**Background**
Small quilt shops finish bed quilts to order, one at a time. Hand-guided machines are slow and depend on the operator. These shops need a computerized gantry quilting machine: one needle, lockstitch, stitching a stored pattern over a whole quilt while the operator prepares the next.

**Goals**
- Stitch a field at least 2.1 m wide and 1.9 m long, and also take narrower quilts, down to 1.8 m between the frame's sides.
- Sew at 2,200 stitches a minute, with stitches up to 7 mm long, in every direction.
- Take quilts up to 7.5 kg and 12 mm thick when loose.
- Let one person load a quilt without tools, and change the bobbin with the quilt in place.

**Constraints**
- Floor space 3.6 x 3.6 m, including everything that moves. Highest point 1.7 m, so that thread can be changed from the floor.
- Mass under 800 kg, on an ordinary workshop floor that is not quite level.
- One 220 V, 50 Hz socket, at most 1.5 kW.
- One shift a day in a heated room full of lint. Routine oiling no more than once a week.
- Standard DPx17 needles and cones of thread.
- An emergency stop within reach of the control position and of either side. Belt wheels beside the operator must be guarded.
- 200 machines a year. The price must be low for this class, so cost matters a great deal.
- The maker is a general machine builder that can cut, bend, weld, machine and paint metal. Foundries, forges, moulders of plastics and rubber, extruders, spring makers, platers and suppliers of standard drives are all within reach.

# The design

**What the stitch rate asks of the travel**

At 2,200 stitches a minute and 7 mm, the needle moves over the cloth at 2,200 / 60 x 7 = 257 mm/s. I set both travels to 400 mm/s. The quilt weighs only 75 N. The hard requirement is the hook, whose point must pass 0.1 mm from the needle anywhere in the field.

**The quilt stands still**

A fixed gantry over a moving cloth frame is simpler to wire. But a frame at least 1.9 m long that travels 1.9 m needs 3.8 m of floor, and we have 3.6 m. So the frame is fixed and the bridge travels. The needle reaches 2,400 x 2,200 mm.

**A closed ring round the cloth**

Head and hook must sit on opposite sides of the quilt. A C-shaped arm would reach in 2.1 m from one side. For equal load and section it sags about 6.6 times as much as a beam held at both ends over our 2.82 m span (L³/3 against L³/48). I therefore use two beams between two side plates, with the quilt passing between them.

The upper beam is 80 x 200 mm tube with a 6 mm wall. A head carriage of about 17 kg bends it 170 x 2820³ / (48 x 210,000 x 14.8 million) = 0.03 mm. The wall matters more than the depth. The needle stands 332 mm ahead of the carriage plate's rear face, and a shaking head nods by flexing the wall under its rails. A 6 mm wall flexes 3.4 times less than a 4 mm one. The lower beam carries a steadier load and is 80 x 160 x 4 mm.

**Needle and hook on one shaft**

Two motors, one for each carriage, could drift apart after a lost step. Instead one upright shaft carries two equal 40-tooth pulleys, with one belt to each carriage. The hook's axis runs front to back, so the 0.1 mm gap lies across the X rails. Belt stretch does not touch it. Whether the upper and lower rails run true enough to each other to hold it over 2.4 m is not shown: the gap must be measured along the whole travel, and the rails bedded again where it strays.

**Pulling the bridge square**

The bridge with its carriages is estimated at 326 kg. At 1 m/s² it needs 326 N, or about 435 N with drag. The 86 mm stepper gives 4.5 N m at 430 rpm. Through 20:72 teeth and 200 mm of belt per turn, that is 4.5 x 113 = 509 N. Without the reduction, even its 9 N m near standstill would give only 283 N.

A 20 mm cross shaft drives a belt on each side. Each half carries 8.1 N m and winds up about 0.3 mm at the belt. The reduction sits near the middle, so both sides wind up nearly alike. The carriages use the same motor and reduction. They need far less force, but one spare serves both axes.

**Base and guides**

The side members are 100 x 100 x 4 mm tube on three legs each. Half the bridge, 1,600 N, bends a 1.5 m bay about 0.2 mm. Without the middle leg it would be eight times that. Levelling feet take up the floor.

All six guides are bought 20 mm profile rails. Milling 3 m weldments flat would be dear, so each rail sits on a bright steel bar that is held to a straight edge and bedded in steel-filled epoxy.

**Making the stitch**

A 750 W servo drives the main shaft through 24:32 teeth, so it turns at 2,933 rpm for 2,200 stitches. That gives about 3.1 N m. A 20 mm crank and a 54 mm link give the needle bar a 40 mm stroke. Eyes that turn fully have ball bearings. Those that only rock are plain bronze, most with an oil hole.

The presser foot hops 7 mm each stitch, to 14.7 mm above the needle plate, so a 12 mm quilt passes beneath. A hand cam lifts it 13 mm more.

A 400 W servo turns the hook at 4,400 rpm through 30:20 teeth. The controller locks it to two turns per stitch, and an index sensor on each shaft restores the timing after a stop. A felt in the hook housing holds about a week's oil.

**Holding the quilt**

There are 24 sprung clamps, six on each side. Each spring is wound up 40 degrees and presses with just under 50 N at the teeth. Star knobs hold the side bars at five widths. The narrowest leaves 1,626 mm between the ledges. The rear bar hangs from two of the knobs. Loose nuts there would need a spanner at each change, so nuts are welded under the bar at every width. Side bar, ledge, rear bar and nut take 30 + 3 + 40 + 7 = 80 mm of stud.

**Processes for 200 a year**

- Frames are sawn tube and laser-cut plate, welded and painted; the cloth frame's end bars are stainless. Covers are laser-cut and folded. None of this needs a mould or a pattern.
- The head and hook housings are hollow, with many bores in relation to each other. They are sand cast in grey iron and machined; a pattern is affordable at this number.
- Clamp bases and levers are needed 4,800 times a year each, which pays for moulds. They are glass-filled PA6, with draft on their ribs.
- Carriage plates are milled aluminium. Shafts and bars are turned or sawn from bright stock.
- Rails, bearings, belts, motors, drives, hook and thread fittings are bought.

**Cables, lint and stopping**

One drag chain feeds the bridge along the right side, and one more feeds each carriage. Power and encoder leads lie at opposite sides of the chains. A filter fan blows air into the cabinet, so lint stays out.

There are three stop buttons: one on the console and one on each end of the bridge. The controller brakes first, and the contactor drops 0.5 s later. Even at the normal 1 m/s², braking from 400 mm/s takes only 0.4 s.

**Building it and getting in again**

Base, rails and cross shaft come first, then the bridge's ends and the beams. The beam joints are pinned once the rails run true. Head and hook units are built on the bench. The side bars pass lengthwise through the ring before the rear bar goes on. Two dowels return the head to its place over the hook. The cross shaft is in two lengths, so a new reduction belt goes in through the gap between them.

**Check against the brief**

- Field: met, 2,400 x 2,200 mm. Narrow quilts: met, 1,626 mm.
- 2,200 stitches a minute: to be tested. Above about 1,750 the needle may nod up to 0.17 mm toward the hook, by estimate. The hook's needle guard must take what exceeds the 0.1 mm gap. At 7 mm stitches the machine also slows in curves under 257² / 1,000 = 66 mm radius.
- 7 mm stitch: the travel is fast enough, with 257 of 400 mm/s used. But the needle moves on while it is in the cloth, so its bending is to be tested.
- Quilt thickness: met, 14.7 mm under the raised foot. Quilt mass: carried, but each side bar sags about 2.5 mm, and 1 mm more per 100 N, by estimate; to be tested.
- Loading without tools: met at a set width, with 24 clamps that each open by hand at about 70 N. Changing the width needs no tool either, as every joint it opens has a star knob, but at the two narrowest settings the side bars must be lifted over clamps. Two floor stands, not in the model yet, must come with the machine, set by hand to the rear bar's 0.83 m, and hold it up while its knobs are out. The bridge then stands at the front with a stop button pressed, because its lower beam sweeps the stands' place. Whether one person can manage this is to be tested.
- Bobbin change: met, from the front under the quilt, where the needle comes to 145 + 58 = 203 mm behind the frame's front.
- Floor: met, 3.26 x 3.25 m over the stop buttons, and 3.5 m from front to back with the cabinet door open. The rope switches, still to come, must keep within the (3.6 - 3.26) / 2 = 0.17 m left on each side. Height: met, 1.52 m.
- Mass: estimated at 600 to 700 kg; to be weighed. Uneven floor: met, with six levelling feet that each adjust 9 mm down and 37 mm up.
- Power: to be tested. The ratings add up to 750 + 400 + 490 + 60 = 1,700 W, so the limit holds only because they do not all peak together. Both servos together may draw 1,500 - 490 - 60 = 950 W, less losses. The controller sends them only pulses and cannot read their power, so it caps their speed and run-up, at values still to be measured at the plug; what that costs in stitch rate is to be tested.
- Weekly oiling and a full shift in lint: to be tested. The travel belts run bare.
- Stops: met at the console, missed in part at the sides. The side buttons travel with the bridge, so with it at the rear, the left front corner is 2.6 m from the nearest one. A rope-pull stop switch must run along each side, clear of the bridge and in series with the buttons. Its height and the place of its posts have to be worked out, so that whoever leans over to the side clamps does not pull it. Belt wheels: guarded in part: the bridge belts' wheels have hoods and the carriages' wheels lie in the end housings. The gap of about 60 mm between a belt's runs would let a hand in to the wheel, so each hood has a 54 mm flap there. The rear hoods are open behind, where they slip over the shaft; a hand's reach into them is to be tested.
- DPx17 needles and thread cones: met, with a 2.05 mm socket for the 2 mm shank and a 106 mm tray for the cone.
- Price: not costed, so still open. All parts and work must be priced at 200 a year and set against machines of this class.

Two further weak spots stay open. The travels have no encoders, so a lost step goes unnoticed until the next homing. Their motors and drives must become closed-loop ones that stop the machine when a step is lost. And there is no handwheel, so the needle is inched from the panel. With the power cut, nothing would raise it out of a finger: the main shaft needs a hand knob, whose place has to be worked out.

To the buyer: the model that follows has no rope switches, hand knob, floor stands or closed-loop travel motors yet. I will not release the machine before all are in and tested, and before the power limit, the rear hoods, the change of width with its knobs and stands, and every other point left open above are settled too.

design.py (build123d, millimetres) builds the pieces and their assembly, and ends with product, the parts list, where each made piece names the folder of its shop programs. Its other words: bodies: what moves as one, the first standing still; joins: how the copies of a body hold; joints: a tree, each at 0 in the pose drawn; stops: copies that meet at the end of a range; loops: pins that close a linkage; couples: gears, screws, belts and cables; followers: pushed along until they touch; springs: their two ends; cables: drawn only; order: each copy with the way it comes from, and how far; show: about six seconds of the product at work; carries: the load of its use; yearly: how many are made in a year; spec: the ratings, loads, sizes and flows of such a product; drives: what moves each axis; tools: tool points with their payload. Part 1 of 6:

FILE: design.py
"""Single-needle computerized gantry quilting machine: fixed cloth frame, travelling bridge, lockstitch head and rotary hook."""

import math
from contextlib import contextmanager, nullcontext

from build123d import *


RIGHT, BACK, UP = Vector(1, 0, 0), Vector(0, 1, 0), Vector(0, 0, 1)
LEFT, FRONT, DOWN = -RIGHT, -BACK, -UP
SIDES = (-1, 1)

# Sheet and plate gauges
LABEL_T, SHEET_T, BOX_T = 0.61, 1.52, 2.66
T3, T5, T6, T8, T10, T13 = 3.04, 4.76, 6.35, 7.94, 9.53, 12.7

# Metric threads and fasteners
PITCH = {3: 0.5, 4: 0.7, 5: 0.8, 6: 1, 8: 1.25, 10: 1.5, 16: 2}
CORE = {3: 2.5, 4: 3.3, 5: 4.2, 6: 5, 8: 6.8, 10: 8.5, 16: 14}
CLEAR = {3: 3.4, 4: 4.5, 5: 5.5, 6: 6.6, 8: 9, 10: 11}
CAP_HEAD = {3: (5.5, 2.5), 4: (7, 3), 5: (8.5, 4), 6: (10, 5), 8: (13, 6), 10: (16, 8)}  # diameter, key
BUTTON_HEAD = {3: (5.7, 1.65, 2), 4: (7.6, 2.2, 2.5), 5: (9.5, 2.75, 3)}  # diameter, height, key
NUT = {5: (8, 4.7), 6: (10, 5.2), 8: (13, 6.8), 16: (24, 14.8)}  # across flats, height
WASHER = {4: (4.3, 9, 0.8), 6: (6.4, 12, 1.6), 8: (8.4, 16, 1.6), 10: (10.5, 20, 2)}
BEARING = {6001: (12, 17.1, 28, 8), 6002: (15, 20.4, 32, 9), 6900: (10, 13.8, 22, 6), 6704: (20, 22.4, 27, 4), 688: (8, 10.6, 16, 5)}  # bore, inner ring, outside, width
VENT_D, RUNNING, PRESS, LEAD_IN = 7, 0.03, 0.04, 0.5
SEAT_FIT = {6001: -0.01, 6002: -0.025, 6900: 0.01, 6704: -0.01, 688: -0.02}  # M7; N7 to P7 where the load runs round the outer ring; the hook's outer rings slide in, H7
SEAT = {size: outside + SEAT_FIT[size] for size, (_, _, outside, _) in BEARING.items()}
JOURNAL = {size: bore + 0.005 for size, (bore, *_) in BEARING.items()}  # k5

# Base
TUBE, TUBE_WALL, CROSS_WALL = 100, 4, 3
BASE_L, RAIL_X, CROSS_Z = 3100, 1510, 450
MEMBER_Z = CROSS_Z + TUBE
MEMBER_TOP, MEMBER_IN = MEMBER_Z + TUBE / 2, RAIL_X - TUBE / 2
LEG_Y = (TUBE / 2, BASE_L / 2, BASE_L - TUBE / 2)
SOLE_Z = 50
LEG_L = CROSS_Z + TUBE / 2 - SOLE_Z - T13
CROSS_L = 2 * (MEMBER_IN - T13 - T10)
JOINT_H, JOINT_HOLES = 152, (50, 126)  # bolted joint of cross beam and leg

# Brackets under the cloth frame
POST, POST_WALL, POST_X, POST_FOOT = 45, 2, (475, 1055), 430
BRACKET_TOP, BRACKET_END = 847, 1405
REAR_BRACKET_TOP = 792
TAB_W, TAB_H, TAB_Z, TAB_PITCH, TAB_SLOT = 130, 66, 465, 90, 48
PAD_H, SPARE_HOLE, HIGH_BOLT = 58, 80, 17
POST_Y = -T8 - T5 - POST / 2
WIDTH_SLOT = (880, 1385)
LUG_X, LUG_W, LUG_D, LUG_HOLE, RIVET_NUT_D, RIVET_NUT_HEAD = (560, 1260), 60, 50, 32, 7, 1
FLUSH_NUT_D, CLINCH_D, CRUSH_D = 6, 5.4, 14

# Cloth frame
BAR_L, BAR_W, BAR_H, BAR_WALL = 2780, 100, 25, 2
FRAME_Y, BAR_OFFSET = 1245, 1219  # middle of the frame, and from there to each end bar
BAR_TOP = BRACKET_TOP + BAR_H
SIDE_X, SIDE_W, SIDE_H, SIDE_WALL = 1350, 40, 30, 3
SIDE_L = BASE_L - 2 * POST_Y + POST
WIDTH_HOLES = (925, 1000, 1200, 1275, SIDE_X)  # clear of the end bars' clamps; for the two narrowest the side bar is lifted over the outer ones
LEDGE_IN, LEDGE_W, LEDGE_L = 1238, 122, 2326
KEEL_W, KEEL_H = 30, 50  # under the ledge: with it a side bar sags 2.5, and 1 more for each 100 N
REAR_L, REAR_TUBE, REAR_LEDGE_W = 2 * SIDE_X + SIDE_W, 40, 136  # the hook's drive passes under the rear ledge
REAR_EDGE = FRAME_Y + BAR_OFFSET - BAR_W / 2
SLIDE_NUT = (30, 36, 40)  # it fills the bracket's tube, so that it cannot drop
FRONT_CLAMPS, REAR_CLAMPS, SIDE_CLAMPS = range(-1075, 1076, 430), range(-1125, 1126, 450), range(190, 2191, 400)
CLAMP_INSET, SIDE_CLAMP_X = 30, 1310
QUILT_W, QUILT_L, QUILT_T, QUILT_RIM = 2570, 2450, 14, 26

# Clamp: y toward the quilt, z from the bar's top
CLAMP_W, CLAMP_D, CLAMP_WALL, CLAMP_SCREWS = 84, 36, 3, 66
EAR_X, CHEEK_X, PIN_Z, PIN_D, PIN_L = 21.5, 17.5, 24, 5, 50
LEVER_W, LEVER_R, CLAMP_OPEN, EAR_HOLE, CHEEK_HOLE = 52, 12, 15, PIN_D - 0.05, PIN_D + 0.3
LEVER_BACK = [(-57, 51), (-36, 56), (56, 25), (63, 5)]  # tail, crest, nose, teeth
LEVER_BELLY = [(-57, 48), (-36, 52.9), (53.7, 22.6), (60, 5)]
LEVER_RIBS, LEVER_RIB = (-15, -5, 5, 15), (4, 80, 0.6)
SPRING_WIRE, SPRING_R, SPRING_TURNS, SPRING_PITCH, SPRING_PRELOAD = 3.5, 8.75, 6, 3.8, 40  # 47 N at the teeth, 70 N to open
ARBOR_D, ARBOR_L = 13, 30

# Profile rails, size 20
RAIL_L, RAIL_H, RAIL_GRIP, RAIL_PITCH, RAIL_HOLES = 2790, 17.5, 9, 60, 47
RAIL_SCREWS = [(k - (RAIL_HOLES - 1) / 2) * RAIL_PITCH for k in range(0, RAIL_HOLES, 2)]  # every second hole
RAIL_PAD_W, RAIL_PAD_T, Y_RAIL_MID = 30, 8, 1505
BLOCK_L, BLOCK_W, BLOCK_H, BLOCK_HOLES, BLOCK_THREAD = 77, 44, 30, (36, 32), 6
GAUGE_HOLE, GAUGE_WASHER = 9, (5.3, 15, 2)  # each bridge foot finds its rail within 2 either way

# Bridge
BRIDGE_W, SPAN, BRIDGE_Y, BRIDGE_D, BRIDGE_TOP = 3200, 2820, 2050, 470, 1295
BRIDGE_MID = BRIDGE_Y + BRIDGE_D / 2
COVER_H, COVER_R = 135, 4
COVER_SCREWS = [*[(side, face, 1230) for side in SIDES for face in SIDES], (1, -1, 1195)]
NAMEPLATE_W, NAMEPLATE_H, NAMEPLATE_X = 1026, 120, 120
HOUSING_FOOT = 640
EYE_X, EYE_PITCH, CROWN_W = 1474, 400, 100
CLEAT_W, CLEAT_L, CLEAT_PITCH = 24, 60, 370
FOOT_Z = MEMBER_TOP + RAIL_PAD_T + BLOCK_H
FOOT_IN, FOOT_OUT, PLATE_D, Y_BLOCK_PITCH = SPAN / 2 + T8, BRIDGE_W / 2 - 2, BRIDGE_D - 4, 360
GUSSET_Y = (-142, 36)
BEAM_D, BEAM_Y = 80, 2370
BEAM_MID, BEAM_L = BEAM_Y + BEAM_D / 2, SPAN - 2 * T13
UPPER_Z, LOWER_Z = 1000, 612  # undersides
BEAM_H = {LOWER_Z: 160, UPPER_Z: 200}
BEAM_WALL = {LOWER_Z: 4, UPPER_Z: 6}  # the upper beam's wall keeps the shaking head from nodding on its rails
BEAM_BOLTS = {z: [(y, h) for y in (-22, 22) for h in (62, top - 22)] for z, top in BEAM_H.items()}
BEAM_PINS = {z: [(0, 50), (0, top - 22)] for z, top in BEAM_H.items()}
BEAM_PIN_D, BEAM_PIN_L, SWITCH_WAY_H = 8, 20, BEAM_H[UPPER_Z] + 26
X_BELT_H, X_RAIL_PITCH, X_BLOCK_PITCH = 90, 90, 130
X_RANGE, Y_RANGE = (-1200, 1200), (145, 2345)  # where the needle can go

# Travel drives: HTD 5M belts, 20 : 72 reductions, 200 mm a turn of each shaft
BELT_PITCH, BELT_T, BELT_W, PULLEY_W, HUB_L = 5, 2, 25, 32, 14
TRAVEL_TEETH, MOTOR_TEETH, WHEEL_TEETH, REDUCTION_CENTRES, REDUCTION_OUT = 40, 20, 72, 128.4, 30
SHAFT_D, CROSS_PIN_D, CROSS_PIN_AT = 20, 6, PULLEY_W / 2 + HUB_L / 2
UNIT_L, UNIT_W, UNIT_BOLTS, UNIT_FLANGE, UNIT_H, UNIT_RING = 113, 60, 90, 11, 33.3, 29.6  # UCFL204
BELT_OUT = UNIT_H + 2 + PULLEY_W / 2
STEPPER, STEPPER_L, STEPPER_HOLES, STEPPER_PILOT, STEPPER_FLANGE, STEPPER_SHAFT = 86, 156, 69.6, 73, 10, 14  # NEMA 34
STEPPER_REACH, STEPPER_HUB_L = 40, 8
CROSS_SHAFT_Y, CROSS_SHAFT_Z, Y_IDLER_Y, Y_MOTOR_X = 2920, 554, 115, 0
DRIVE_GUARD, DRIVE_GUARD_AT, GUARD_PILLARS, PILLAR_L = (248, 144), (55, -4), [(74, -18), (74, 18)], 60
CROSS_SHAFT_L = 2 * (MEMBER_IN - T13 - 3)
COUPLING_X, COUPLING_D, COUPLING_L, COUPLING_PINS, SHAFT_GAP = -135, 40, 80, 46, 10  # a new reduction belt goes in through the gap
WHEEL_GUARD, WHEEL_GUARD_END, WHEEL_PILLARS, WHEEL_PILLAR_L = (175, 84, 96), 45, (85, 118), 100
IDLER_GUARD, NIP_W = (76, 76, 38), 54
Y_BELT_X = MEMBER_IN - T13 - BELT_OUT
BELT_R = TRAVEL_TEETH * BELT_PITCH / (2 * math.pi) - 0.57
GRIP_L, GRIP_W, GRIP_HOLES = 100, 44, (36, 34)  # a belt clamp holds ten teeth of each end of its belt, and fits between a carriage's blocks
GRIP_T, GRIP_PLATE_T, Y_GRIP_Y, BELT_LUG_W = 20, 8, 2200, 54
BELT_LUG_Z = CROSS_SHAFT_Z + BELT_R + BELT_T + GRIP_T
CARRIAGE_BACK = BEAM_Y - RAIL_PAD_T - BLOCK_H
UPRIGHT_X, UPRIGHT_Y, UPRIGHT_Z = 1490, CARRIAGE_BACK + GRIP_T + BELT_T + BELT_R, (654, 1202)
X_MOTOR_Z, FOOT_BEARING_TURN = UPPER_Z + X_BELT_H + BELT_OUT, 45
SLIDE_BACK, SLIDE_NOSE, SLIDE_W, SLIDE_SCREWS, TENSION_GAP = 62, 76, 50, 90, 12
STRIKER_X, STRIKER_L, STRIKER_W, STRIKER_H, STRIKER_SCREWS = 1543, 40, 20, 24, 20
BUFFER_D, BUFFER_H, OVERTRAVEL, X_BUFFER_H = 20, 15, 5, 160  # when a carriage meets its buffer, the foot is 24 from the ledge
# The bridge's two buffers, 170 N/mm each, take its 26 J and the motor's push in 14; the hook unit is then 11 from the frame
Y_BUFFER_X, Y_BUFFER_Z, LONG_BUFFER_D, LONG_BUFFER_H, Y_OVERTRAVEL, STOP_T = 1472, 22, 40, 40, 10, 25
BUMPER_Y, BUMPER_H = BRIDGE_D / 2 + 1, 35

# Drag chains, 18 x 38 inside
CHAIN_W, CHAIN_H, CHAIN_R, CHAIN_LINK, CHAIN_END_T = 48, 24, 46, 33, 6
CHAIN_END_HOLES, CHAIN_FOOT_HOLES = [(-12, 10), (12, 10)], [(-15, -19), (-15, 19)]
TRAY_W, TRAY_H, TRAY_T, CHAIN_OUT = 55, 30, 3, 28
CHAIN_RISE = 2 * CHAIN_R + CHAIN_H + CHAIN_END_T
Y_TRAY, Y_CHAIN_FIXED, Y_CHAIN_LOOP, Y_CHAIN_END = (620, 2720), 1470, 2480, 2250
X_TRAY, X_CHAIN_FIXED, X_CHAIN_LOOP = (-1290, 1385), 80, -680

# Sewing units: u to the right, v to the back, w up, from the needle hole in the needle plate
NEEDLE = Vector(-186, 2000, 860)
CARRIAGE_T, CARRIAGE_U, CARRIAGE_MID, CARRIAGE_H, CARRIAGE_GRIP = 12, (-34, 190), 80, (13, 174), 6.5
CARRIAGE_V = CARRIAGE_BACK - CARRIAGE_T - NEEDLE.Y
BRACKET_SCREWS, CARRIAGE_SINK = 20, 10
HEAD_OUTLINE = [(-29, 86), (8, 85), (54, 108), (72, 165), (72, 272.5), (8, 274), (-29, 273)]
HEAD_ROOM = [(-24, 112), (49, 112), (66, 166), (66, 267), (28, 267), (28, 256), (-24, 256)]
HEAD_FACE, HEAD_PAD, HEAD_WALL, HEAD_BACK, HEAD_FLANGE, HEAD_REAR = -11, 47, 50, 58, 254, 268
HEAD_LEFT, HEAD_RIGHT, HEAD_BOTTOM, HEAD_TOP = -29, 72, 86, 272
FLANGE_SIZE, FLANGE_HOLES, SPIGOT_D, SPIGOT_L = (72, 112), (48, 90), 40, 3
FACE_SCREWS = [(-15, 264), (19, 264), (-15, 100), (24, 103)]
THREAD_GUIDES, GUIDE_EYE, TENSIONER, THREAD_SENSOR = [(26, 238), (26, 218), (26, 198)], 5.5, (50, 250), (50, 185)
TAKE_UP_GUIDES, FLANK_GUIDE = [(-5, 172), (4, 172)], 12  # at the bottom of the take-up's stroke, so that it gives 170 of thread
TAKE_UP_SLOT, BOX_SCREWS = (14.4, 212, 108, 10), [(42, 195), (42, 235)]  # v, w, length, width; v, w
CHECK_EYE, CHECK_WIRE, THREAD_BUSH = (68, 226), 0.6, (3, 7)  # the check spring's hook; hole and length of a ceramic eye
OILERS, OILER_D, OILER_PRESS, OIL_HOLE = [(18, 10), (50, 41)], 6, 0.02, 1.5  # over the rocking pins of the take-up and of the foot
SHAFT_AT, CRANK_R, NEEDLE_LINK = (8, 195), 20, 54  # 40 mm stroke
ROCKER_AT, ROCKER, TAKE_UP_ARM, TAKE_UP_EYE, TAKE_UP_ANGLE = (-10, 233), 34, 34, 91, -48
ROCKER_POST, ROCKER_STUD, ROCKER_PAD_D = 14, 8, 17  # across flats, thread and seat of the rocker's post
THROW, FOOT_ROD, BELL_AT, BELL_ARMS, LIFT_LINK = 2.5, 42, (50, 160), (35, 50), 32  # 7 mm hop
GUIDE_POSTS = [(20, 121), (20, 141)]
LINK_V, CRANK_T, CAM_V, PRESSER_V, LAYER, CAM_STEP = 17, 12, 37, 27, 5, 0.5
SHIM_T, CRANK_PIN_L = 0.2, 12
CRANK_V, CRANK_PIN_SINK = LINK_V + 1.5 * SHIM_T, CRANK_PIN_L - 2 * LAYER - 3 * SHIM_T  # two bearings between three shims; the pin's shoulder is let into the crank
MAIN_D, BAR_D, BUSH_D, BUSH_L, LINK_PIN, CRANK_PIN, FLAT = 12, 8, 12, 34, 6, 8, 0.8
NEEDLE_BAR, PRESSER_BAR, BUSH_W, TOP_BUSH_L = (62, 278), (23, 149), (78, 226), 47
NEEDLE_L, NEEDLE_EYE, NEEDLE_IN, NEEDLE_SOCKET, BAR_EYE, FOOT_THREAD = 43, 4.5, 8, 2.05, 11, 10
TENON_W, TENON_L, BAR_BRACKET_T, TONGUE_W, TONGUE_L, TONGUE_SLOT = 6, 4.5, 8, 6, 35, (146.5, 37, 6.1)  # the slot's w, length and width
PRESSER_WIRE, PRESSER_COIL, PRESSER_TURNS, PRESSER_FREE = 1.2, 11.4, 16, 82  # 25 N on the quilt, 50 N when lifted
FOOT_LIFT, LIFTER_R, LIFTER_THROW, LIFTER_TURN, LIFTER_HANDLE = 13, 18.5, 10.5, 190, (50, 8)
CASE_U, CASE_W, CASE_FLOOR, CASE_POCKET = (-34, 140), (98, 272), 12, 70
CASE_SCREWS = [(-18, 262), (105, 262), (-18, 112), (38, 112)]
CASE_DOWELS, DOWEL_D, DOWEL_L = [(10, 112), (80, 262)], 6, 20  # the head goes back to its place over the hook
DOWEL_SLOT = 8  # the second dowel stands in a slot that points at the first
NEEDLE_MOTOR_AT, NEEDLE_TEETH, MOTOR_SLIDE, NUT_PLATE = (93, 142.7), (24, 32), 4, 78
NUT_POCKET = (NUT_PLATE + MOTOR_SLIDE + 2, NUT_PLATE + 2, 10)
VANE_V, VANE_R = 281, 33
SENSOR_D, SENSOR_L, SENSOR_GAP, SENSOR_NUT = 8, 45, 1, (13, 4)  # index sensors M8 x 1 on both sewing shafts
SEW_BELT_W, SEW_PULLEY_W, SEW_HUB_L = 15, 20, 9
NEEDLE_BELT_V = VANE_V + T8 + SEW_PULLEY_W / 2
SERVO = {750: (80, 135, 90, 70, 19, 35), 400: (60, 115, 70, 50, 14, 30)}  # flange, length, bolt circle, pilot, shaft, its length
SERVO_FLANGE = 8
BOX_V, BOX_SIZE, BOX_W = 21, (60, 96, 42), 222
SHIELD_V, SHIELD_SIZE, SHIELD_SCREWS = -12, (58, BOX_SIZE[1], 62), [(40, 200), (40, 244)]  # the take-up's guard
MAST_AT, MAST_D, MAST_L, THREAD_ARM_H, THREAD_ARM_L = (90, 36), 12, 390, 362, 268
TRAY_AT, TRAY_D, TRAY_LEVEL, COLLAR_H = (0, -15), 106, 376, 16
LAMP_AT = (5, 167)
# In the hook unit u runs back and v to the left: the gap between point and needle lies across the rails, which hold it
HOOK_W, HOOK_BASE, HOOK_REAR, HOOK_SEAT, HOOK_STEP, CRADLE_D = -26, -72, 84, 34, -9, 80
HOOK_FOOT, HOOK_PAD_U, HOOK_PLATE_W, PLATE_FRONT, WELL_W = 60, (-3, 67), 72, 33, -63
FELT_D, FELT_T, WICK_U, WICK_W, WICK_T, HOOK_HUB_R = 46, 5, 12.5, 10, 4, 9
HOOK_LUG_T, HOOK_BOLTS = 12, [(u, v) for u in (6, 58) for v in (-50, 50)]
HOOK_PLATE_SCREWS = [(v, w) for v in (-20, 20) for w in (-16, -52)]
THROAT_SCREWS, FINGER_SCREWS = [(5, -33.5), (5, 33.5)], [(-12, 31.5), (-20, 27.5)]
HOOK_MOTOR_W, HOOK_TEETH, HOOK_BELT_U, GUARD_POSTS = -175.8, (30, 20), 111, (-92, -126)
HOOK_D, HOOK_SHAFT = 10, (12, 121)
LOOP_TIMING, HOOK_POINT = 210, 253  # at this angle of the main shaft the needle has risen 2.2, and the hook's point passes 1.5 over its eye
FLAG_L, FLAG_HEAD, FLAG_GAP = 8, 3.5, 0.5  # the hook pulley's clamp screw, whose head the index sensor sees
ARM_AT, ARM_SIZE, ARM_NOSE, ARM_BOLTS = (80, -112), (80, 60), -10, (130, 44)
LONG_POST, SHORT_POST = 35, 30

# Cabinet and console; the cabinet stands loose on the floor, and is set square to the base
CABINET_X, CABINET_Y, CABINET_W, CABINET_D, CABINET_H, CABINET_Z = 1160, 120, 550, 440, 340, 40
CABINET_MID = CABINET_Z + CABINET_H / 2
DOOR_W, DOOR_H, DOOR_GAP, LOCK_AT = 444, 290, 3, (168, -36)
LOUVRE, LOUVRES = (100, 14, 6), [(x, y) for x in (50, -70) for y in (-18, -48, -78)]
OUTLET_AT, OUTLET_D, GLAND_AT = (0, 250), 50, (80, 190)
LID_SHIFT, HINGE_PITCH, LOCK_DEPTH, LOCK_HOLE = 3, 180, 16.05, 19.2
DOOR_RIM, DOOR_STOPS = 14, (-110, 110)
MAIN_SWITCH_AT, MAIN_SWITCH_D, MAIN_SWITCH_SCREWS = (-140, 170), 44, (48, 48)  # on the right wall
FAN_AT, FAN_CUT, FAN_SCREWS = (110, 90), 124, (136, 136)  # on the right wall: it blows in under the drives, and out by the louvres and the back's slots
FAN_SIZE, FAN_DEPTH, FAN_FRAME, FAN_FRAME_T = 120, 50, 148, 6
BACK_SCREWS = (CABINET_W - 2 * SHEET_T - CLEAT_W, 240)
PANEL_SIZE, PANEL_POSTS, PANEL_OFF = (490, 314), (470, 290), 15
PANEL_Y = CABINET_Y + CABINET_D - PANEL_OFF - T5
STEP_DRIVES, SERVO_DRIVES, CONTROLLER_AT, SUPPLY_AT = [(-195, 62), (-128, 62)], [(-60, 62), (8, 62)], (105, 62), (200, 62)
DRIVE_H, DRIVE_SCREWS = 150, 164
DIN_AT, DIN_L, DIN_SCREWS = (-85, -95), 260, 244
BOARD_AT, BOARD_SIZE, BOARD_HOLES, BOARD_T, BOARD_OFF = (140, -98), (160, 80), (150, 70), 1.6, 10
BOARD_INPUTS, BOARD_POWER, BOARD_LAMP, BOARD_HEADER = [(x, -32) for x in range(-58, 60, 13)], (-45, 31), (44, 31), (10, 31)  # its sockets
CONSOLE_X, CONSOLE_Z, CONSOLE_SIZE, CONSOLE_POSTS, CONSOLE_POST_L = 1485, 1130, (230, 280, PILLAR_L), (200, 250), 520
SCREEN_AT, SCREEN_CUT, SCREEN_SCREWS, STOP_AT, START_AT, BUTTON_D = (0, 40), (172, 118), (186, 100), (55, -85), (-55, -85), 22

CONSOLE_POST_Y, BRIDGE_STOP_Z = 27, 1000  # the bridge stays an arm's room from the post; it has a stop button on each side
WINDER_Z, WINDER_SCREWS = 880, 116

# Proximity switches: two limits and a home switch on each travel
Y_ENDS = [BRIDGE_MID + y - NEEDLE.Y for y in Y_RANGE]  # of the bridge's middle
Y_SWITCHES = (Y_ENDS[0] - 15, Y_ENDS[0] + 65, Y_ENDS[1] + 29)
X_HOME = -750  # inside the narrowest frame
X_SWITCHES = [(X_RANGE[0] + 65, -14, -1), (X_HOME + 65, 14, -1), (X_RANGE[1] + 95, 0, 1)]
SWITCH_SIZE, SWITCH_HOLES = (30, 18), [(-8, -5), (-8, 5)]


# Modelling aids


def at(point, z=UP, x=None):
    """The place at point whose z and x axes point the given ways."""
    return Plane(point, x_dir=x if x is not None else (RIGHT if abs(z.X) < 0.9 else BACK), z_dir=z).location


def corners(dx, dy, centre=(0, 0)):
    return [(centre[0] + i * dx / 2, centre[1] + j * dy / 2) for i in SIDES for j in SIDES]


def pair(dx, dy=0, centre=(0, 0)):
    return [(centre[0] + s * dx / 2, centre[1] + s * dy / 2) for s in SIDES]


def polar(radius, angle, centre=(0, 0)):
    return centre[0] + radius * math.cos(math.radians(angle)), centre[1] + radius * math.sin(math.radians(angle))


def heading(a, b):
    return math.degrees(math.atan2(b[1] - a[1], b[0] - a[0]))


def knee(a, first, b, second, side):
    """Where a link from a meets a link from b."""
    span = math.dist(a, b)
    return polar(first, heading(a, b) + side * math.degrees(math.acos((first**2 + span**2 - second**2) / (2 * first * span))), a)


def patch(x0, x1, y0, y1, r=0, mode=Mode.ADD):
    """A rectangle of a sketch, by its edges."""
    with Locations(((x0 + x1) / 2, (y0 + y1) / 2)):
        if r:
            RectangleRounded(x1 - x0, y1 - y0, r, mode=mode)
        else:
            Rectangle(x1 - x0, y1 - y0, mode=mode)


def outline(points, r=0, mode=Mode.ADD):
    """A polygon of a sketch, with rounded corners."""
    face = Face(Wire.make_polygon(points))
    if face.normal_at().Z < 0:
        face = Face(Wire.make_polygon(points[::-1]))
    add(face.fillet_2d(r, face.vertices()) if r else face, mode=mode)


def pierce(points, d):
    with Locations(*points):
        Circle(d / 2, mode=Mode.SUBTRACT)


def slots(points, length, width, angle=0):
    with Locations(*points):
        SlotOverall(length, width, rotation=angle, mode=Mode.SUBTRACT)


def hull(a, ra, b, rb, mode=Mode.ADD):
    """Two circles of a sketch and their common tangents."""
    way, lean = heading(a, b), math.degrees(math.acos((ra - rb) / math.dist(a, b)))
    a1, a2, b1, b2 = polar(ra, way + lean, a), polar(ra, way - lean, a), polar(rb, way + lean, b), polar(rb, way - lean, b)
    edges = [Edge.make_three_point_arc(a1, polar(ra, way + 180, a), a2), Edge.make_line(a2, b2), Edge.make_three_point_arc(b2, polar(rb, way, b), b1), Edge.make_line(b1, a1)]
    add(Face(Wire(edges)), mode=mode)


def box_section(w, h, wall):
    RectangleRounded(w, h, 2 * wall)
    RectangleRounded(w - 2 * wall, h - 2 * wall, wall, mode=Mode.SUBTRACT)


def brick(x0, x1, y0, y1, z0, z1, mode=Mode.ADD):
    with Locations((x0, y0, z0)):
        Box(x1 - x0, y1 - y0, z1 - z0, align=Align.MIN, mode=mode)


def rod(d, starts, way, length, mode=Mode.ADD):
    with Locations(*[at(start, way) for start in starts]):
        Cylinder(d / 2, length, align=(Align.CENTER, Align.CENTER, Align.MIN), mode=mode)


def drill(d, starts, way, depth):
    rod(d, starts, way, depth, Mode.SUBTRACT)


def tap(m, starts, way, depth):
    """Blind tapped holes; the core hole goes three pitches further."""
    drill(m, starts, way, depth)
    drill(CORE[m], starts, way, depth + 3 * PITCH[m])


def lead_in(d, mouth, way):
    with Locations(at(mouth, way)):
        Cone(d / 2 + LEAD_IN, d / 2 - LEAD_IN, 2 * LEAD_IN, align=(Align.CENTER, Align.CENTER, Align.MIN), mode=Mode.SUBTRACT)


def spin(profile, mode=Mode.ADD):
    """Revolves a profile of (radius, z) about z."""
    revolve(Face(Wire.make_polygon([(r, 0, z) for r, z in profile])), Axis.Z, mode=mode)


def pan(length, width, height, t, sides=(0, 90, 180, 270)):
    """A sheet on z = 0 whose edges toward the given angles are folded up, with an inside radius of one thickness."""
    x0, x1 = -length / 2 + 2 * t * (180 in sides), length / 2 - 2 * t * (0 in sides)
    y0, y1 = -width / 2 + 2 * t * (270 in sides), width / 2 - 2 * t * (90 in sides)
    roots = {0: (x1, (y0 + y1) / 2), 180: (x0, (y0 + y1) / 2), 90: ((x0 + x1) / 2, y1), 270: ((x0 + x1) / 2, y0)}
    with BuildPart() as p:
        brick(x0, x1, y0, y1, 0, t)
        for side in sides:
            out = Vector(*polar(1, side))
            with BuildSketch(Plane(roots[side], x_dir=out, z_dir=out.cross(UP))):
                with BuildLine():
                    Polyline((2 * t, 2 * t), (2 * t, height), (t, height), (t, 2 * t))
                    RadiusArc((t, 2 * t), (0, t), t)
                    Line((0, t), (0, 0))
                    RadiusArc((0, 0), (2 * t, 2 * t), -2 * t)
                make_face()
            extrude(amount=(x1 - x0 if side % 180 else y1 - y0) / 2, both=True)
    add(p.part)


# The head's linkage with the crank pin at the top; the shaft turns clockwise, seen from the front
CRANK_PIN_AT = polar(CRANK_R, 90, SHAFT_AT)
NEEDLE_STUD_AT = (0, CRANK_PIN_AT[1] - math.sqrt(NEEDLE_LINK**2 - CRANK_PIN_AT[0] ** 2))
TAKE_UP_KNEE = knee(CRANK_PIN_AT, TAKE_UP_ARM, ROCKER_AT, ROCKER, -1)
CAM_AT = polar(THROW, 0, SHAFT_AT)
ROD_END = knee(CAM_AT, FOOT_ROD, BELL_AT, BELL_ARMS[0], 1)
BELL_TIP = polar(BELL_ARMS[1], heading(BELL_AT, ROD_END) + 90, BELL_AT)
PRESSER_STUD_AT = (0, BELL_TIP[1] - math.sqrt(LIFT_LINK**2 - BELL_TIP[0] ** 2))
STUD_R = 8
BAR_BRACKET_W = PRESSER_STUD_AT[1] + STUD_R
LIFTER_AT = (PRESSER_V, BAR_BRACKET_W + FOOT_LIFT - LIFTER_R - LIFTER_THROW)
LIFTER_STOP = polar(LIFTER_R + CAP_HEAD[4][0] / 2, 35, polar(LIFTER_THROW, 270 - LIFTER_TURN, LIFTER_AT))


# Base


def side_member(side, switches=()):
    with BuildPart() as p:
        with BuildSketch(Plane.YZ):
            box_section(TUBE, TUBE, TUBE_WALL)
        extrude(amount=BASE_L / 2, both=True)
        drill(VENT_D, [(y - BASE_L / 2, 0, -TUBE / 2) for y in LEG_Y], UP, TUBE_WALL)
        drill(5, [(Y_RAIL_MID + x - BASE_L / 2, 0, TUBE / 2) for x in RAIL_SCREWS], DOWN, TUBE_WALL)
        drill(5, [(CROSS_SHAFT_Y - a - BASE_L / 2, side * TUBE / 2, CROSS_SHAFT_Z - MEMBER_Z) for a in WHEEL_PILLARS], FRONT * side, TUBE_WALL)
        for y in switches:
            drill(3, [(y - BASE_L / 2 - a, RAIL_X - STRIKER_X + b, TUBE / 2) for a, b in SWITCH_HOLES], DOWN, TUBE_WALL)
    return p.part


def make_left_side_member():
    return side_member(-1)


def make_right_side_member():
    return side_member(1, Y_SWITCHES)


def make_leg():
    with BuildPart() as p:
        with BuildSketch(Plane.YZ):
            box_section(TUBE, TUBE, CROSS_WALL)
        extrude(amount=LEG_L)
    return p.part


def make_sole_plate():
    with BuildPart() as p:
        with BuildSketch():
            RectangleRounded(TUBE, TUBE, 2 * CROSS_WALL)
            pierce([(0, 0)], 16)
        extrude(amount=T13)
    return p.part


def make_leg_pad():
    with BuildPart() as p:
        with BuildSketch():
            RectangleRounded(TUBE - 20, JOINT_H, 5)
            pierce(corners(*JOINT_HOLES), 10)
        extrude(amount=T13)
    return p.part


PAD_BOLTS = [(POST_X[0] - TAB_PITCH / 2, TAB_Z + HIGH_BOLT), *pair(TAB_PITCH, 0, (POST_X[1], TAB_Z))]


def make_cross_beam():
    with BuildPart() as p:
        with BuildSketch(Plane.YZ):
            box_section(TUBE, TUBE, CROSS_WALL)
        extrude(amount=CROSS_L / 2, both=True)
        drill(12, [(s * x, -TUBE / 2, z - CROSS_Z) for s in SIDES for x, z in PAD_BOLTS], BACK, CROSS_WALL)  # room for the bolts' tips
        drill(VENT_D, [(0, 0, -TUBE / 2)], UP, CROSS_WALL)
    return p.part


def make_cross_flange():
    with BuildPart() as p:
        with BuildSketch():
            RectangleRounded(TUBE + 10, JOINT_H, 5)
            pierce(corners(*JOINT_HOLES), 12)
        extrude(amount=T10)
    return p.part


def make_inner_pad():
    with BuildPart() as p:
        with BuildSketch():
            patch(-SPARE_HOLE - 22, TAB_W / 2, -PAD_H / 2, PAD_H / 2, 2)
            pierce([(-SPARE_HOLE, 0), *pair(TAB_PITCH, 0, (0, HIGH_BOLT))], 8)
        extrude(amount=T8)
    return p.part


def make_outer_pad():
    with BuildPart() as p:
        with BuildSketch():
            RectangleRounded(TAB_W, PAD_H, 2)
            pierce(pair(TAB_PITCH), 8)
        extrude(amount=T8)
    return p.part


def make_rail_pad():
    """Bright bar. After welding and coating it is held to a straight edge and bedded on steel-filled epoxy; the rail's screws pass through it into the tube."""
    with BuildPart() as p:
        with BuildSketch():
            Rectangle(RAIL_L, RAIL_PAD_W)
            pierce([(x, 0) for x in RAIL_SCREWS], 6)
        extrude(amount=RAIL_PAD_T)
    return p.part


def make_stop_block():
    """Two of them stop the bridge from full speed, 2.4 kN each."""
    with BuildPart() as p:
        with BuildSketch():
            patch(-LONG_BUFFER_D / 2, LONG_BUFFER_D / 2, -Y_BUFFER_Z, LONG_BUFFER_D / 2)
        extrude(amount=STOP_T)
        tap(8, [(0, 0, STOP_T)], DOWN, 14)
    return p.part


def make_switch_shim():
    """Sets a proximity switch's gap to 2.5, half its range."""
    with BuildPart() as p:
        with BuildSketch():
            RectangleRounded(*SWITCH_SIZE, 1.5)
            pierce(SWITCH_HOLES, CLEAR[3])
        extrude(amount=SHEET_T)
    return p.part


def chain_tray(ends, fixed):
    with BuildPart() as p:
        with BuildSketch(Plane.YZ.offset(ends[0] - fixed)):
            outline([(0, 0), (TRAY_W, 0), (TRAY_W, TRAY_T), (TRAY_T, TRAY_T), (TRAY_T, TRAY_H), (0, TRAY_H)])
        extrude(amount=ends[1] - ends[0])
        drill(CLEAR[5], [(-a, CHAIN_OUT + b, 0) for a, b in CHAIN_FOOT_HOLES], UP, TRAY_T)
    return p.part


def make_side_tray():
    return chain_tray((-Y_TRAY[1], -Y_TRAY[0]), -Y_CHAIN_FIXED)


def make_beam_tray():
    return chain_tray(X_TRAY, X_CHAIN_FIXED)


# Brackets and cloth frame


def mitre():
    """Cuts a bracket tube's end at 45 degrees through the origin; its +z side stays long."""
    extrude(Face(Wire.make_polygon([(-POST, 0, POST), (-POST, 0, -POST), (POST, 0, -POST)])), POST, both=True, mode=Mode.SUBTRACT)


def make_bracket_top():
    with BuildPart() as p:
        with BuildSketch(Plane.YZ.offset(-POST / 2)):
            box_section(POST, POST, POST_WALL)
        extrude(amount=BRACKET_END - POST_X[0] + POST / 2)
        mitre()
        with BuildSketch(Plane.XY.offset(POST / 2)):
            with Locations((sum(WIDTH_SLOT) / 2 - POST_X[0], 0)):
                SlotOverall(WIDTH_SLOT[1] - WIDTH_SLOT[0], CLEAR[8])
        extrude(amount=-POST_WALL, mode=Mode.SUBTRACT)
    return p.part


def inner_post(top):
    with BuildPart() as p:
        with BuildSketch(Plane.YZ.offset(-POST / 2)):
            box_section(POST, POST, POST_WALL)
        extrude(amount=top - POST_FOOT)
        mitre()
    return p.part


def plain_post(length):
    with BuildPart() as p:
        with BuildSketch(Plane.YZ):
            box_section(POST, POST, POST_WALL)
        extrude(amount=length)
    return p.part


def make_front_inner_post():
    return inner_post(BRACKET_TOP)


def make_rear_inner_post():
    return inner_post(REAR_BRACKET_TOP)


def make_front_outer_post():
    return plain_post(BRACKET_TOP - POST - POST_FOOT)


def make_rear_outer_post():
    return plain_post(REAR_BRACKET_TOP - POST - POST_FOOT)


def make_bracket_tab():
    with BuildPart() as p:
        with BuildSketch():
            RectangleRounded(TAB_W, TAB_H, 2)
            slots(pair(TAB_PITCH), TAB_SLOT, 10, 90)
        extrude(amount=T5)
    return p.part


def make_bar_lug():
    with BuildPart() as p:
        with BuildSketch():
            patch(-LUG_W / 2, LUG_W / 2, 0, LUG_D, 2)
            slots([(0, LUG_HOLE)], 16, 6.5)
        extrude(amount=T8)
    return p.part


def make_slide_nut():
    with BuildPart() as p:
        with BuildSketch():
            Rectangle(*SLIDE_NUT[:2])
        extrude(amount=-SLIDE_NUT[2])
        tap(8, [(0, 0, 0)], DOWN, 18)
    return p.part


def sleeve(outside, bore, length, edge=0.5):
    with BuildPart() as p:
        spin([(bore / 2, 0), (outside / 2 - edge, 0), (outside / 2, edge), (outside / 2, length - edge), (outside / 2 - edge, length), (bore / 2, length)])
    return p.part


def make_front_spacer():
    return sleeve(20, CLEAR[8], BAR_H)


def make_rear_spacer():
    return sleeve(30, 10, BAR_TOP - REAR_BRACKET_TOP)


def make_side_bar_sleeve():
    return sleeve(CRUSH_D - 0.1, CLEAR[8], SIDE_H)


def make_rear_bar_sleeve():
    return sleeve(CRUSH_D - 0.1, CLEAR[8], REAR_TUBE)


LUG_Y = POST_Y + POST / 2 + LUG_HOLE


def make_front_bar():
    with BuildPart() as p:
        with BuildSketch(Plane.YZ):
            box_section(BAR_W, BAR_H, BAR_WALL)
        extrude(amount=BAR_L / 2, both=True)
        drill(FLUSH_NUT_D, [(x + s * CLAMP_SCREWS / 2, -CLAMP_INSET, BAR_H / 2) for x in FRONT_CLAMPS for s in SIDES], DOWN, BAR_WALL)
        drill(RIVET_NUT_D, [(s * x, LUG_Y - FRAME_Y + BAR_OFFSET, -BAR_H / 2) for x in LUG_X for s in SIDES], UP, BAR_WALL)
    return p.part


KNOB_Y = (POST_Y, REAR_EDGE + REAR_LEDGE_W - REAR_TUBE / 2, BASE_L - POST_Y)


def make_rear_bar():
    with BuildPart() as p:
        with BuildSketch(Plane.YZ):
            box_section(REAR_TUBE, REAR_TUBE, BAR_WALL)
        extrude(amount=REAR_L / 2, both=True)
        drill(CRUSH_D, [(s * x, 0, REAR_TUBE / 2) for x in WIDTH_HOLES for s in SIDES], DOWN, REAR_TUBE)
    return p.part


def make_rear_ledge():
    with BuildPart() as p:
        with BuildSketch():
            patch(-REAR_L / 2, REAR_L / 2, 0, REAR_LEDGE_W, 3)
            pierce([(x + s * CLAMP_SCREWS / 2, BAR_W / 2 + CLAMP_INSET) for x in REAR_CLAMPS for s in SIDES], 4)
            pierce([(s * x, KNOB_Y[1] - REAR_EDGE) for x in WIDTH_HOLES for s in SIDES], CLEAR[8])
        extrude(amount=T3)
    return p.part


def make_ledge_keel():
    with BuildPart() as p:
        with BuildSketch(Plane.YZ):
            box_section(KEEL_W, KEEL_H, BAR_WALL)
        extrude(amount=LEDGE_L / 2, both=True)
    return p.part


def make_side_bar():
    with BuildPart() as p:
        with BuildSketch(Plane.YZ):
            box_section(SIDE_W, SIDE_H, SIDE_WALL)
        extrude(amount=SIDE_L / 2, both=True)
        drill(CRUSH_D, [(y - BASE_L / 2, 0, SIDE_H / 2) for y in KNOB_Y], DOWN, SIDE_H)
    return p.part


def make_clamp_ledge():
    with BuildPart() as p:
        with BuildSketch():
            patch(-LEDGE_L / 2, LEDGE_L / 2, 0, LEDGE_W, 3)
            pierce([(y - FRAME_Y + s * CLAMP_SCREWS / 2, SIDE_CLAMP_X - LEDGE_IN) for y in SIDE_CLAMPS for s in SIDES], CLINCH_D)
        extrude(amount=T3)
    return p.part


def drafted_ribs(profile, x, root, tip, root_z, tip_z):
    """Two ribs of one side view at +-x, thinning from root to tip for the mould."""
    with BuildPart() as p:
        with BuildSketch(Plane.XZ):
            for c in (-x, x):
                outline([(c - root / 2, root_z), (c + root / 2, root_z), (c + tip / 2, tip_z), (c - tip / 2, tip_z)])
        extrude(amount=CLAMP_W, both=True)
        extrude(profile, amount=CLAMP_W, both=True, mode=Mode.INTERSECT)
    return p.part


def make_clamp_base():
    with BuildSketch(Plane.YZ) as ear:
        hull((0, -2), 16, (0, PIN_Z), 6.5)
        patch(-20, 20, -20, CLAMP_WALL, mode=Mode.SUBTRACT)
    with BuildPart() as p:
        with BuildSketch():
            RectangleRounded(CLAMP_W, CLAMP_D, 3)
        extrude(amount=CLAMP_WALL, taper=2)
        add(drafted_ribs(ear.sketch, EAR_X, 3.6, 2.8, 0, PIN_Z + 7))
        with BuildSketch(Plane.YZ):  # the cloth's edge stops at this rib
            outline([(11, CLAMP_WALL), (13.6, CLAMP_WALL), (13, 8), (11.2, 8)])
        extrude(amount=EAR_X, both=True)
        drill(CLEAR[4], [(x, 0, 0) for x, _ in pair(CLAMP_SCREWS)], UP, CLAMP_WALL)
        drill(EAR_HOLE, [(-CLAMP_W / 2, 0, PIN_Z)], RIGHT, CLAMP_W)
    return p.part


HEEL = polar(math.hypot(9, PIN_Z - CLAMP_WALL), heading((0, PIN_Z), (-9, CLAMP_WALL)) - CLAMP_OPEN, (0, PIN_Z))  # meets the base when open


def make_clamp_lever():
    with BuildSketch(Plane.YZ) as cheek:
        outline([(-16.5, 47.5), (HEEL[0] - 1, HEEL[1] + 3), HEEL, (5, PIN_Z - 8), (12, PIN_Z + 4), (36, 30)])
    with BuildPart() as p:
        with BuildSketch(Plane.YZ):
            with BuildLine():
                FilletPolyline(*LEVER_BACK, radius=LEVER_R)
                FilletPolyline(*LEVER_BELLY, radius=LEVER_R - CLAMP_WALL)
                Line(LEVER_BACK[0], LEVER_BELLY[0])
                Line(LEVER_BACK[-1], LEVER_BELLY[-1])
            make_face()
        extrude(amount=LEVER_W / 2, both=True)
        with BuildSketch(Plane.XZ):  # draft on the flanks, and the teeth
            outline([(-LEVER_W / 2, 0), (LEVER_W / 2, 0), (LEVER_W / 2 - 0.8, 60), (0.8 - LEVER_W / 2, 60)])
            for x in range(-20, 21, 8):
                outline([(x - 3, 4), (x + 3, 4), (x + 0.8, 6.5), (x - 0.8, 6.5)], mode=Mode.SUBTRACT)
        extrude(amount=CLAMP_W, both=True, mode=Mode.INTERSECT)
        crest, nose = [Vector(0, *point) for point in LEVER_BACK[1:3]]
        with BuildSketch(Plane((crest + nose) / 2, RIGHT, RIGHT.cross(nose - crest))):  # ribs along its back
            with Locations(*[(x, 0) for x in LEVER_RIBS]):
                Rectangle(*LEVER_RIB[:2])
        extrude(amount=LEVER_RIB[2], taper=45)
        add(drafted_ribs(cheek.sketch, CHEEK_X, 3.2, 2.2, 52, 5))
        drill(CHEEK_HOLE, [(-CLAMP_W / 2, 0, PIN_Z)], RIGHT, CLAMP_W)
    return p.part


SPRING_IN, SPRING_OUT = 30, 150  # headings of the wire into and out of the coil
SPRING_WRAP = SPRING_TURNS * 360 + SPRING_OUT - SPRING_IN
SPRING_START = polar(SPRING_R, SPRING_IN - 90, (0, PIN_Z))
SPRING_LEGS = ((SPRING_START[1] - CLAMP_WALL - SPRING_WIRE / 2 * math.cos(math.radians(SPRING_IN))) / math.sin(math.radians(SPRING_IN)), 28.4)
SPRING_L = SPRING_PITCH * SPRING_WRAP / 360
SPRING_TIPS = ((-SPRING_L / 2, *polar(-SPRING_LEGS[0], SPRING_IN, SPRING_START)), (SPRING_L / 2, *polar(SPRING_LEGS[1], SPRING_OUT, polar(SPRING_R, SPRING_OUT - 90, (0, PIN_Z)))))


def make_clamp_spring():
    """Torsion spring about z; opening the clamp winds it tighter. Its coils are drawn as one sleeve"""
    length = SPRING_L
    with BuildPart() as p:
        with BuildSketch(Plane.XZ):
            with Locations((SPRING_R, 0)):
                SlotCenterToCenter(length, SPRING_WIRE + 0.1, rotation=90)
        revolve(axis=Axis.Z)
        rod(SPRING_WIRE, [(*polar(SPRING_R, SPRING_IN - 90), -length / 2)], -Vector(*polar(1, SPRING_IN)), SPRING_LEGS[0])
        rod(SPRING_WIRE, [(*polar(SPRING_R, SPRING_OUT - 90), length / 2)], Vector(*polar(1, SPRING_OUT)), SPRING_LEGS[1])
    return p.part


# Travel drives


def make_idler_pad():
    with BuildPart() as p:
        with BuildSketch():
            patch(-68, 100, -SLIDE_W / 2, SLIDE_W / 2, 4)
            pierce(pair(SLIDE_SCREWS), 8)
        extrude(amount=T13)
    return p.part


def make_idler_slide():
    with BuildPart() as p:
        with BuildSketch():
            patch(-SLIDE_BACK, SLIDE_NOSE, -SLIDE_W / 2, SLIDE_W / 2, 4)
            slots(pair(SLIDE_SCREWS), 19, 9.5)
            pierce([(0, 0)], 10)
        extrude(amount=T13)
        tap(6, [(SLIDE_NOSE, 0, T13 / 2)], LEFT, 15)
    return p.part


def make_tension_lug():
    with BuildPart() as p:
        with BuildSketch():
            patch(-20, 20, 0, 18, 1)
            slots([(0, 0)], T13 + 7, 7, 90)
        extrude(amount=T8)
    return p.part


AXLE_SEAT, AXLE_BORE, AXLE_CAP_T = BELT_OUT - T13 - BEARING[6002][3], 10.5, 6
AXLE_L = AXLE_SEAT + 2 * BEARING[6002][3] - 0.4
AXLE_PROFILE = [(14, 0), (14, 19), (13, 20), (10, 20), (10, AXLE_SEAT), (JOURNAL[6002] / 2, AXLE_SEAT), (JOURNAL[6002] / 2, AXLE_L - 0.6), (6.9, AXLE_L)]


def make_idler_axle():
    with BuildPart() as p:
        spin([(AXLE_BORE / 2, 0), *AXLE_PROFILE, (AXLE_BORE / 2, AXLE_L)])
    return p.part


def make_axle_cap():
    return sleeve(20, AXLE_BORE, AXLE_CAP_T)


IDLER_RIM, IDLER_TRACK, IDLER_LIP = 35, 28, 27


def make_idler_wheel():
    half, seat, width = PULLEY_W / 2, SEAT[6002] / 2, BEARING[6002][3]
    with BuildPart() as p:
        spin([(IDLER_LIP / 2, -half), (IDLER_RIM, -half), (IDLER_RIM, half), (seat + 0.6, half), (seat, half - 0.6), (seat, -width), (IDLER_LIP / 2, -width)])
        spin([(BELT_R, -IDLER_TRACK / 2), (IDLER_RIM, -IDLER_TRACK / 2), (IDLER_RIM, IDLER_TRACK / 2), (BELT_R, IDLER_TRACK / 2)], Mode.SUBTRACT)
    return p.part


def make_bearing_pad():
    with BuildPart() as p:
        with BuildSketch():
            RectangleRounded(124, 70, 4)
            pierce(pair(UNIT_BOLTS), 10)
        extrude(amount=T13)
    return p.part

def shaft_plate(root):
    """Carries a motor and a flange bearing, with a slot that lets the shaft in from the side; root is the distance to its welded edge."""
    with BuildPart() as p:
        with BuildSketch():
            patch(-65, REDUCTION_CENTRES + 52, -root, 52, 4)
            slots([(0, 40)], 108, 28, 90)
            pierce(pair(UNIT_BOLTS), 10)
            slots([(REDUCTION_CENTRES, 0)], STEPPER_PILOT + 6, STEPPER_PILOT + 1)
            slots(corners(STEPPER_HOLES, STEPPER_HOLES, (REDUCTION_CENTRES, 0)), 12, 7)
        extrude(amount=T10)
    return p.part


SHAFT_OVER_BEAM = CROSS_SHAFT_Z - CROSS_Z - TUBE / 2


def make_bridge_motor_plate():
    with BuildPart() as p:
        add(shaft_plate(SHAFT_OVER_BEAM))
        drill(CLEAR[5], GUARD_PILLARS, UP, T10)
    return p.part


def make_drive_guard():
    """Drops over the cross shaft and the bridge's reduction belt; its notch clears the cross beam."""
    x, y = -DRIVE_GUARD_AT[0], -DRIVE_GUARD_AT[1]
    with BuildPart() as p:
        pan(*DRIVE_GUARD, PILLAR_L, SHEET_T, (0, 90, 180))
        with BuildSketch():
            hull((x, y), 23, (x, y - TUBE), 23)
            patch(x + BASE_L - TUBE - CROSS_SHAFT_Y - 4, DRIVE_GUARD[0], -TUBE, y - SHAFT_OVER_BEAM + 4, 3)
        extrude(amount=PILLAR_L, mode=Mode.SUBTRACT)
        drill(6.5, [(x + a, y + b) for a, b in GUARD_PILLARS], UP, SHEET_T)
    return p.part


def make_motor_shelf():
    return shaft_plate(UPRIGHT_X - FOOT_IN)


def make_idler_guard():
    """A hood on the idler's axle; its rear flap stands between the belt's runs and shuts both nips."""
    with BuildPart() as p:
        pan(*IDLER_GUARD, SHEET_T)
        for y in (-IDLER_GUARD[1] / 2, NIP_W / 2):
            brick(-IDLER_GUARD[0] / 2, 2 * SHEET_T - IDLER_GUARD[0] / 2, y, y + (IDLER_GUARD[1] - NIP_W) / 2, 0, IDLER_GUARD[2], Mode.SUBTRACT)
        drill(AXLE_BORE, [(0, 0)], UP, SHEET_T)
    return p.part


def make_wheel_guard():
    """Covers both nips of a bridge belt's pulley, whose axis is at x = hub; z runs toward the side member. Its front flap stands between the belt's runs."""
    length, width, depth = WHEEL_GUARD
    hub = WHEEL_GUARD_END - length / 2
    with BuildPart() as p:
        pan(length, width, depth, SHEET_T, (0, 90, 270))
        for y in (-width / 2, NIP_W / 2):
            brick(length / 2 - 2 * SHEET_T, length / 2, y, y + (width - NIP_W) / 2, 0, depth, Mode.SUBTRACT)
        with BuildSketch():
            hull((hub, 0), SHAFT_D / 2 + 2, (-length, 0), SHAFT_D / 2 + 2)
        extrude(amount=SHEET_T, mode=Mode.SUBTRACT)
        drill(CLEAR[5], [(hub + a, 0) for a in WHEEL_PILLARS], UP, SHEET_T)
    return p.part


def make_idler_shelf():
    with BuildPart() as p:
        with BuildSketch():
            patch(FOOT_IN - UPRIGHT_X, 100, -60, 60, 4)
            pierce(pair(SLIDE_SCREWS), 8)
        extrude(amount=T13)
    return p.part


def drive_shaft(start, end, pins):
    with BuildPart() as p:
        rod(SHAFT_D, [(start, 0, 0)], RIGHT, end - start)
        drill(CROSS_PIN_D, [(x, -SHAFT_D / 2, 0) for x in pins], BACK, SHAFT_D)
    return p.part


CROSS_SHAFT_PINS = (COUPLING_X + COUPLING_PINS / 2, Y_MOTOR_X - REDUCTION_OUT - CROSS_PIN_AT, Y_BELT_X - CROSS_PIN_AT)
UPRIGHT_PINS = (LOWER_Z + X_BELT_H + CROSS_PIN_AT, UPPER_Z + X_BELT_H - CROSS_PIN_AT, X_MOTOR_Z + REDUCTION_OUT + CROSS_PIN_AT)


def make_cross_shaft():
    return drive_shaft(COUPLING_X + SHAFT_GAP / 2, CROSS_SHAFT_L / 2, CROSS_SHAFT_PINS)


def make_shaft_extension():
    return drive_shaft(-CROSS_SHAFT_L / 2, COUPLING_X - SHAFT_GAP / 2, (CROSS_PIN_AT - Y_BELT_X, COUPLING_X - COUPLING_PINS / 2))


COUPLING_HOLES = [(0, -COUPLING_D / 2, (COUPLING_L + s * COUPLING_PINS) / 2) for s in SIDES]


def make_shaft_coupling():
    with BuildPart() as p:
        add(sleeve(COUPLING_D, SHAFT_D + RUNNING, COUPLING_L))
        drill(CROSS_PIN_D, COUPLING_HOLES, BACK, COUPLING_D)
    return p.part


def make_upright_shaft():
    return drive_shaft(*UPRIGHT_Z, UPRIGHT_PINS)


def make_belt_block():
    with BuildPart() as p:
        with BuildSketch():
            Rectangle(GRIP_L, GRIP_W)
            pierce(corners(*GRIP_HOLES), CLEAR[5])
        extrude(amount=GRIP_T)
    return p.part


# Bridge

CHAIN_Y = BEAM_Y + BEAM_D + CHAIN_OUT
RISER_H = BEAM_H[UPPER_Z] - BEAM_H[LOWER_Z]
TOW_Z = {LOWER_Z: LOWER_Z + CARRIAGE_H[1], UPPER_Z: UPPER_Z + CARRIAGE_H[1] + RISER_H}
CHAIN_FLOOR = {z: tow - CHAIN_RISE for z, tow in TOW_Z.items()}


def make_side_plate():
    """x runs back from the bridge's middle, y up from its foot."""
    bottom = BELT_LUG_Z + T10 - FOOT_Z
    with BuildPart() as p:
        with BuildSketch():
            patch(-PLATE_D / 2, PLATE_D / 2, bottom, BRIDGE_TOP - SHEET_T - T10 - FOOT_Z, 1)
            with Locations((Y_GRIP_Y - BRIDGE_MID, bottom)):  # room for a key over the belt clamp
                RectangleRounded(56, 190, 8, mode=Mode.SUBTRACT)
            for z in BEAM_H:
                pierce([(BEAM_MID - BRIDGE_MID + y, z + h - FOOT_Z) for y, h in BEAM_BOLTS[z]], CLEAR[10])
                pierce([(BEAM_MID - BRIDGE_MID + y, z + h - FOOT_Z) for y, h in BEAM_PINS[z]], BEAM_PIN_D)
                slots(pair(2 * BELT_R, 0, (UPRIGHT_Y - BRIDGE_MID, z + X_BELT_H - FOOT_Z)), 44, 14, 90)
                pierce([(CHAIN_Y - BRIDGE_MID, CHAIN_FLOOR[z] + 16 - FOOT_Z)], 40)
                pierce([(CARRIAGE_BACK - CARRIAGE_T / 2 - BRIDGE_MID, z + X_BUFFER_H - FOOT_Z)], 6)
            pierce([(BEAM_MID - BRIDGE_MID, UPPER_Z + SWITCH_WAY_H - FOOT_Z)], 40)
        extrude(amount=T8)
    return p.part


Y_CHAIN_X = RAIL_X + TUBE / 2 + CHAIN_OUT


def make_bridge_foot():
    with BuildPart() as p:
        with BuildSketch():
            patch(FOOT_IN - RAIL_X, FOOT_OUT - RAIL_X, -PLATE_D / 2, PLATE_D / 2, 3)
            for centre in pair(0, Y_BLOCK_PITCH):
                pierce(corners(*BLOCK_HOLES[::-1], centre), GAUGE_HOLE)
            pierce(pair(SLIDE_SCREWS, 0, (UPRIGHT_X - RAIL_X, UPRIGHT_Y - BRIDGE_MID)), 8)
            pierce([polar(s * UNIT_BOLTS / 2, FOOT_BEARING_TURN, (UPRIGHT_X - RAIL_X, UPRIGHT_Y - BRIDGE_MID)) for s in SIDES], 10)
            pierce([(Y_CHAIN_X - RAIL_X - b, Y_CHAIN_END - BRIDGE_MID + a) for a, b in CHAIN_END_HOLES], CLEAR[5])
            pierce(pair(0, STRIKER_SCREWS, (STRIKER_X - RAIL_X, 0)), CLEAR[5])
            patch(40, 110, -130, -62, 8, Mode.SUBTRACT)  # cable way
            slots([(FOOT_IN - RAIL_X, Y_GRIP_Y - BRIDGE_MID)], 60, 14, 90)  # the belt clamp's screws pass here
        extrude(amount=T13)
    return p.part


def make_bumper_plate():
    """Hangs under each end of a bridge foot, and meets the buffer."""
    with BuildPart() as p:
        with BuildSketch():
            patch(FOOT_IN - Y_BUFFER_X, LONG_BUFFER_D / 2, -BUMPER_H, 0, 2)
        extrude(amount=T10)
    return p.part


def make_gusset():
    with BuildPart() as p:
        with BuildSketch():
            outline([(10, 0), (120, 0), (120, 10), (10, 90), (0, 90), (0, 10)])
        extrude(amount=T8)
    return p.part


def make_crown_plate():
    with BuildPart() as p:
        with BuildSketch():
            patch(0, CROWN_W, -PLATE_D / 2, PLATE_D / 2, 1)
            pierce(pair(0, EYE_PITCH, (EYE_X - SPAN / 2, 0)), 8)
        extrude(amount=T10)
    return p.part


def make_belt_lug():
    with BuildPart() as p:
        with BuildSketch():
            RectangleRounded(GRIP_L, BELT_LUG_W, 3)
            pierce(corners(*GRIP_HOLES), CLEAR[5])
        extrude(amount=T10)
    return p.part


def make_striker():
    with BuildPart() as p:
        with BuildSketch(Plane.YZ):
            Rectangle(STRIKER_L, STRIKER_W)
        extrude(amount=STRIKER_H)
        tap(5, [(STRIKER_H, y, 0) for y, _ in pair(STRIKER_SCREWS)], LEFT, 14)
    return p.part


def make_cover_cleat():
    with BuildPart() as p:
        with BuildSketch():
            RectangleRounded(CLEAT_W, CLEAT_L, 1)
            pierce([(0, 0)], 5)
        extrude(amount=T6)
    return p.part


def bridge_beam(z, switches=()):
    height, wall = BEAM_H[z], BEAM_WALL[z]
    with BuildPart() as p:
        with BuildSketch(Plane.YZ):
            box_section(BEAM_D, height, wall)
        extrude(amount=BEAM_L / 2, both=True)
        drill(5, [(x, -BEAM_D / 2, X_BELT_H + (s * X_RAIL_PITCH - height) / 2) for x in RAIL_SCREWS for s in SIDES], BACK, wall)
        for x, y, way in switches:
            drill(3, [(x + way * a, y + b, height / 2) for a, b in SWITCH_HOLES], DOWN, wall)
    return p.part


def make_upper_beam():
    return bridge_beam(UPPER_Z, X_SWITCHES)


def make_lower_beam():
    return bridge_beam(LOWER_Z)


def beam_end(z):
    """x runs back from the beam's middle, y up from its underside."""
    with BuildPart() as p:
        with BuildSketch():
            patch(-BEAM_D / 2, BEAM_D / 2, 0, BEAM_H[z], 2 * BEAM_WALL[z])
            pierce(BEAM_BOLTS[z], 10)
            pierce(BEAM_PINS[z], BEAM_PIN_D)
            slots([(UPRIGHT_Y + BELT_R - BEAM_MID, X_BELT_H)], 44, 14, 90)  # the belt returns inside the beam
        extrude(amount=T13)
    return p.part


def make_beam_end():
    return beam_end(LOWER_Z)


def make_upper_beam_end():
    return beam_end(UPPER_Z)
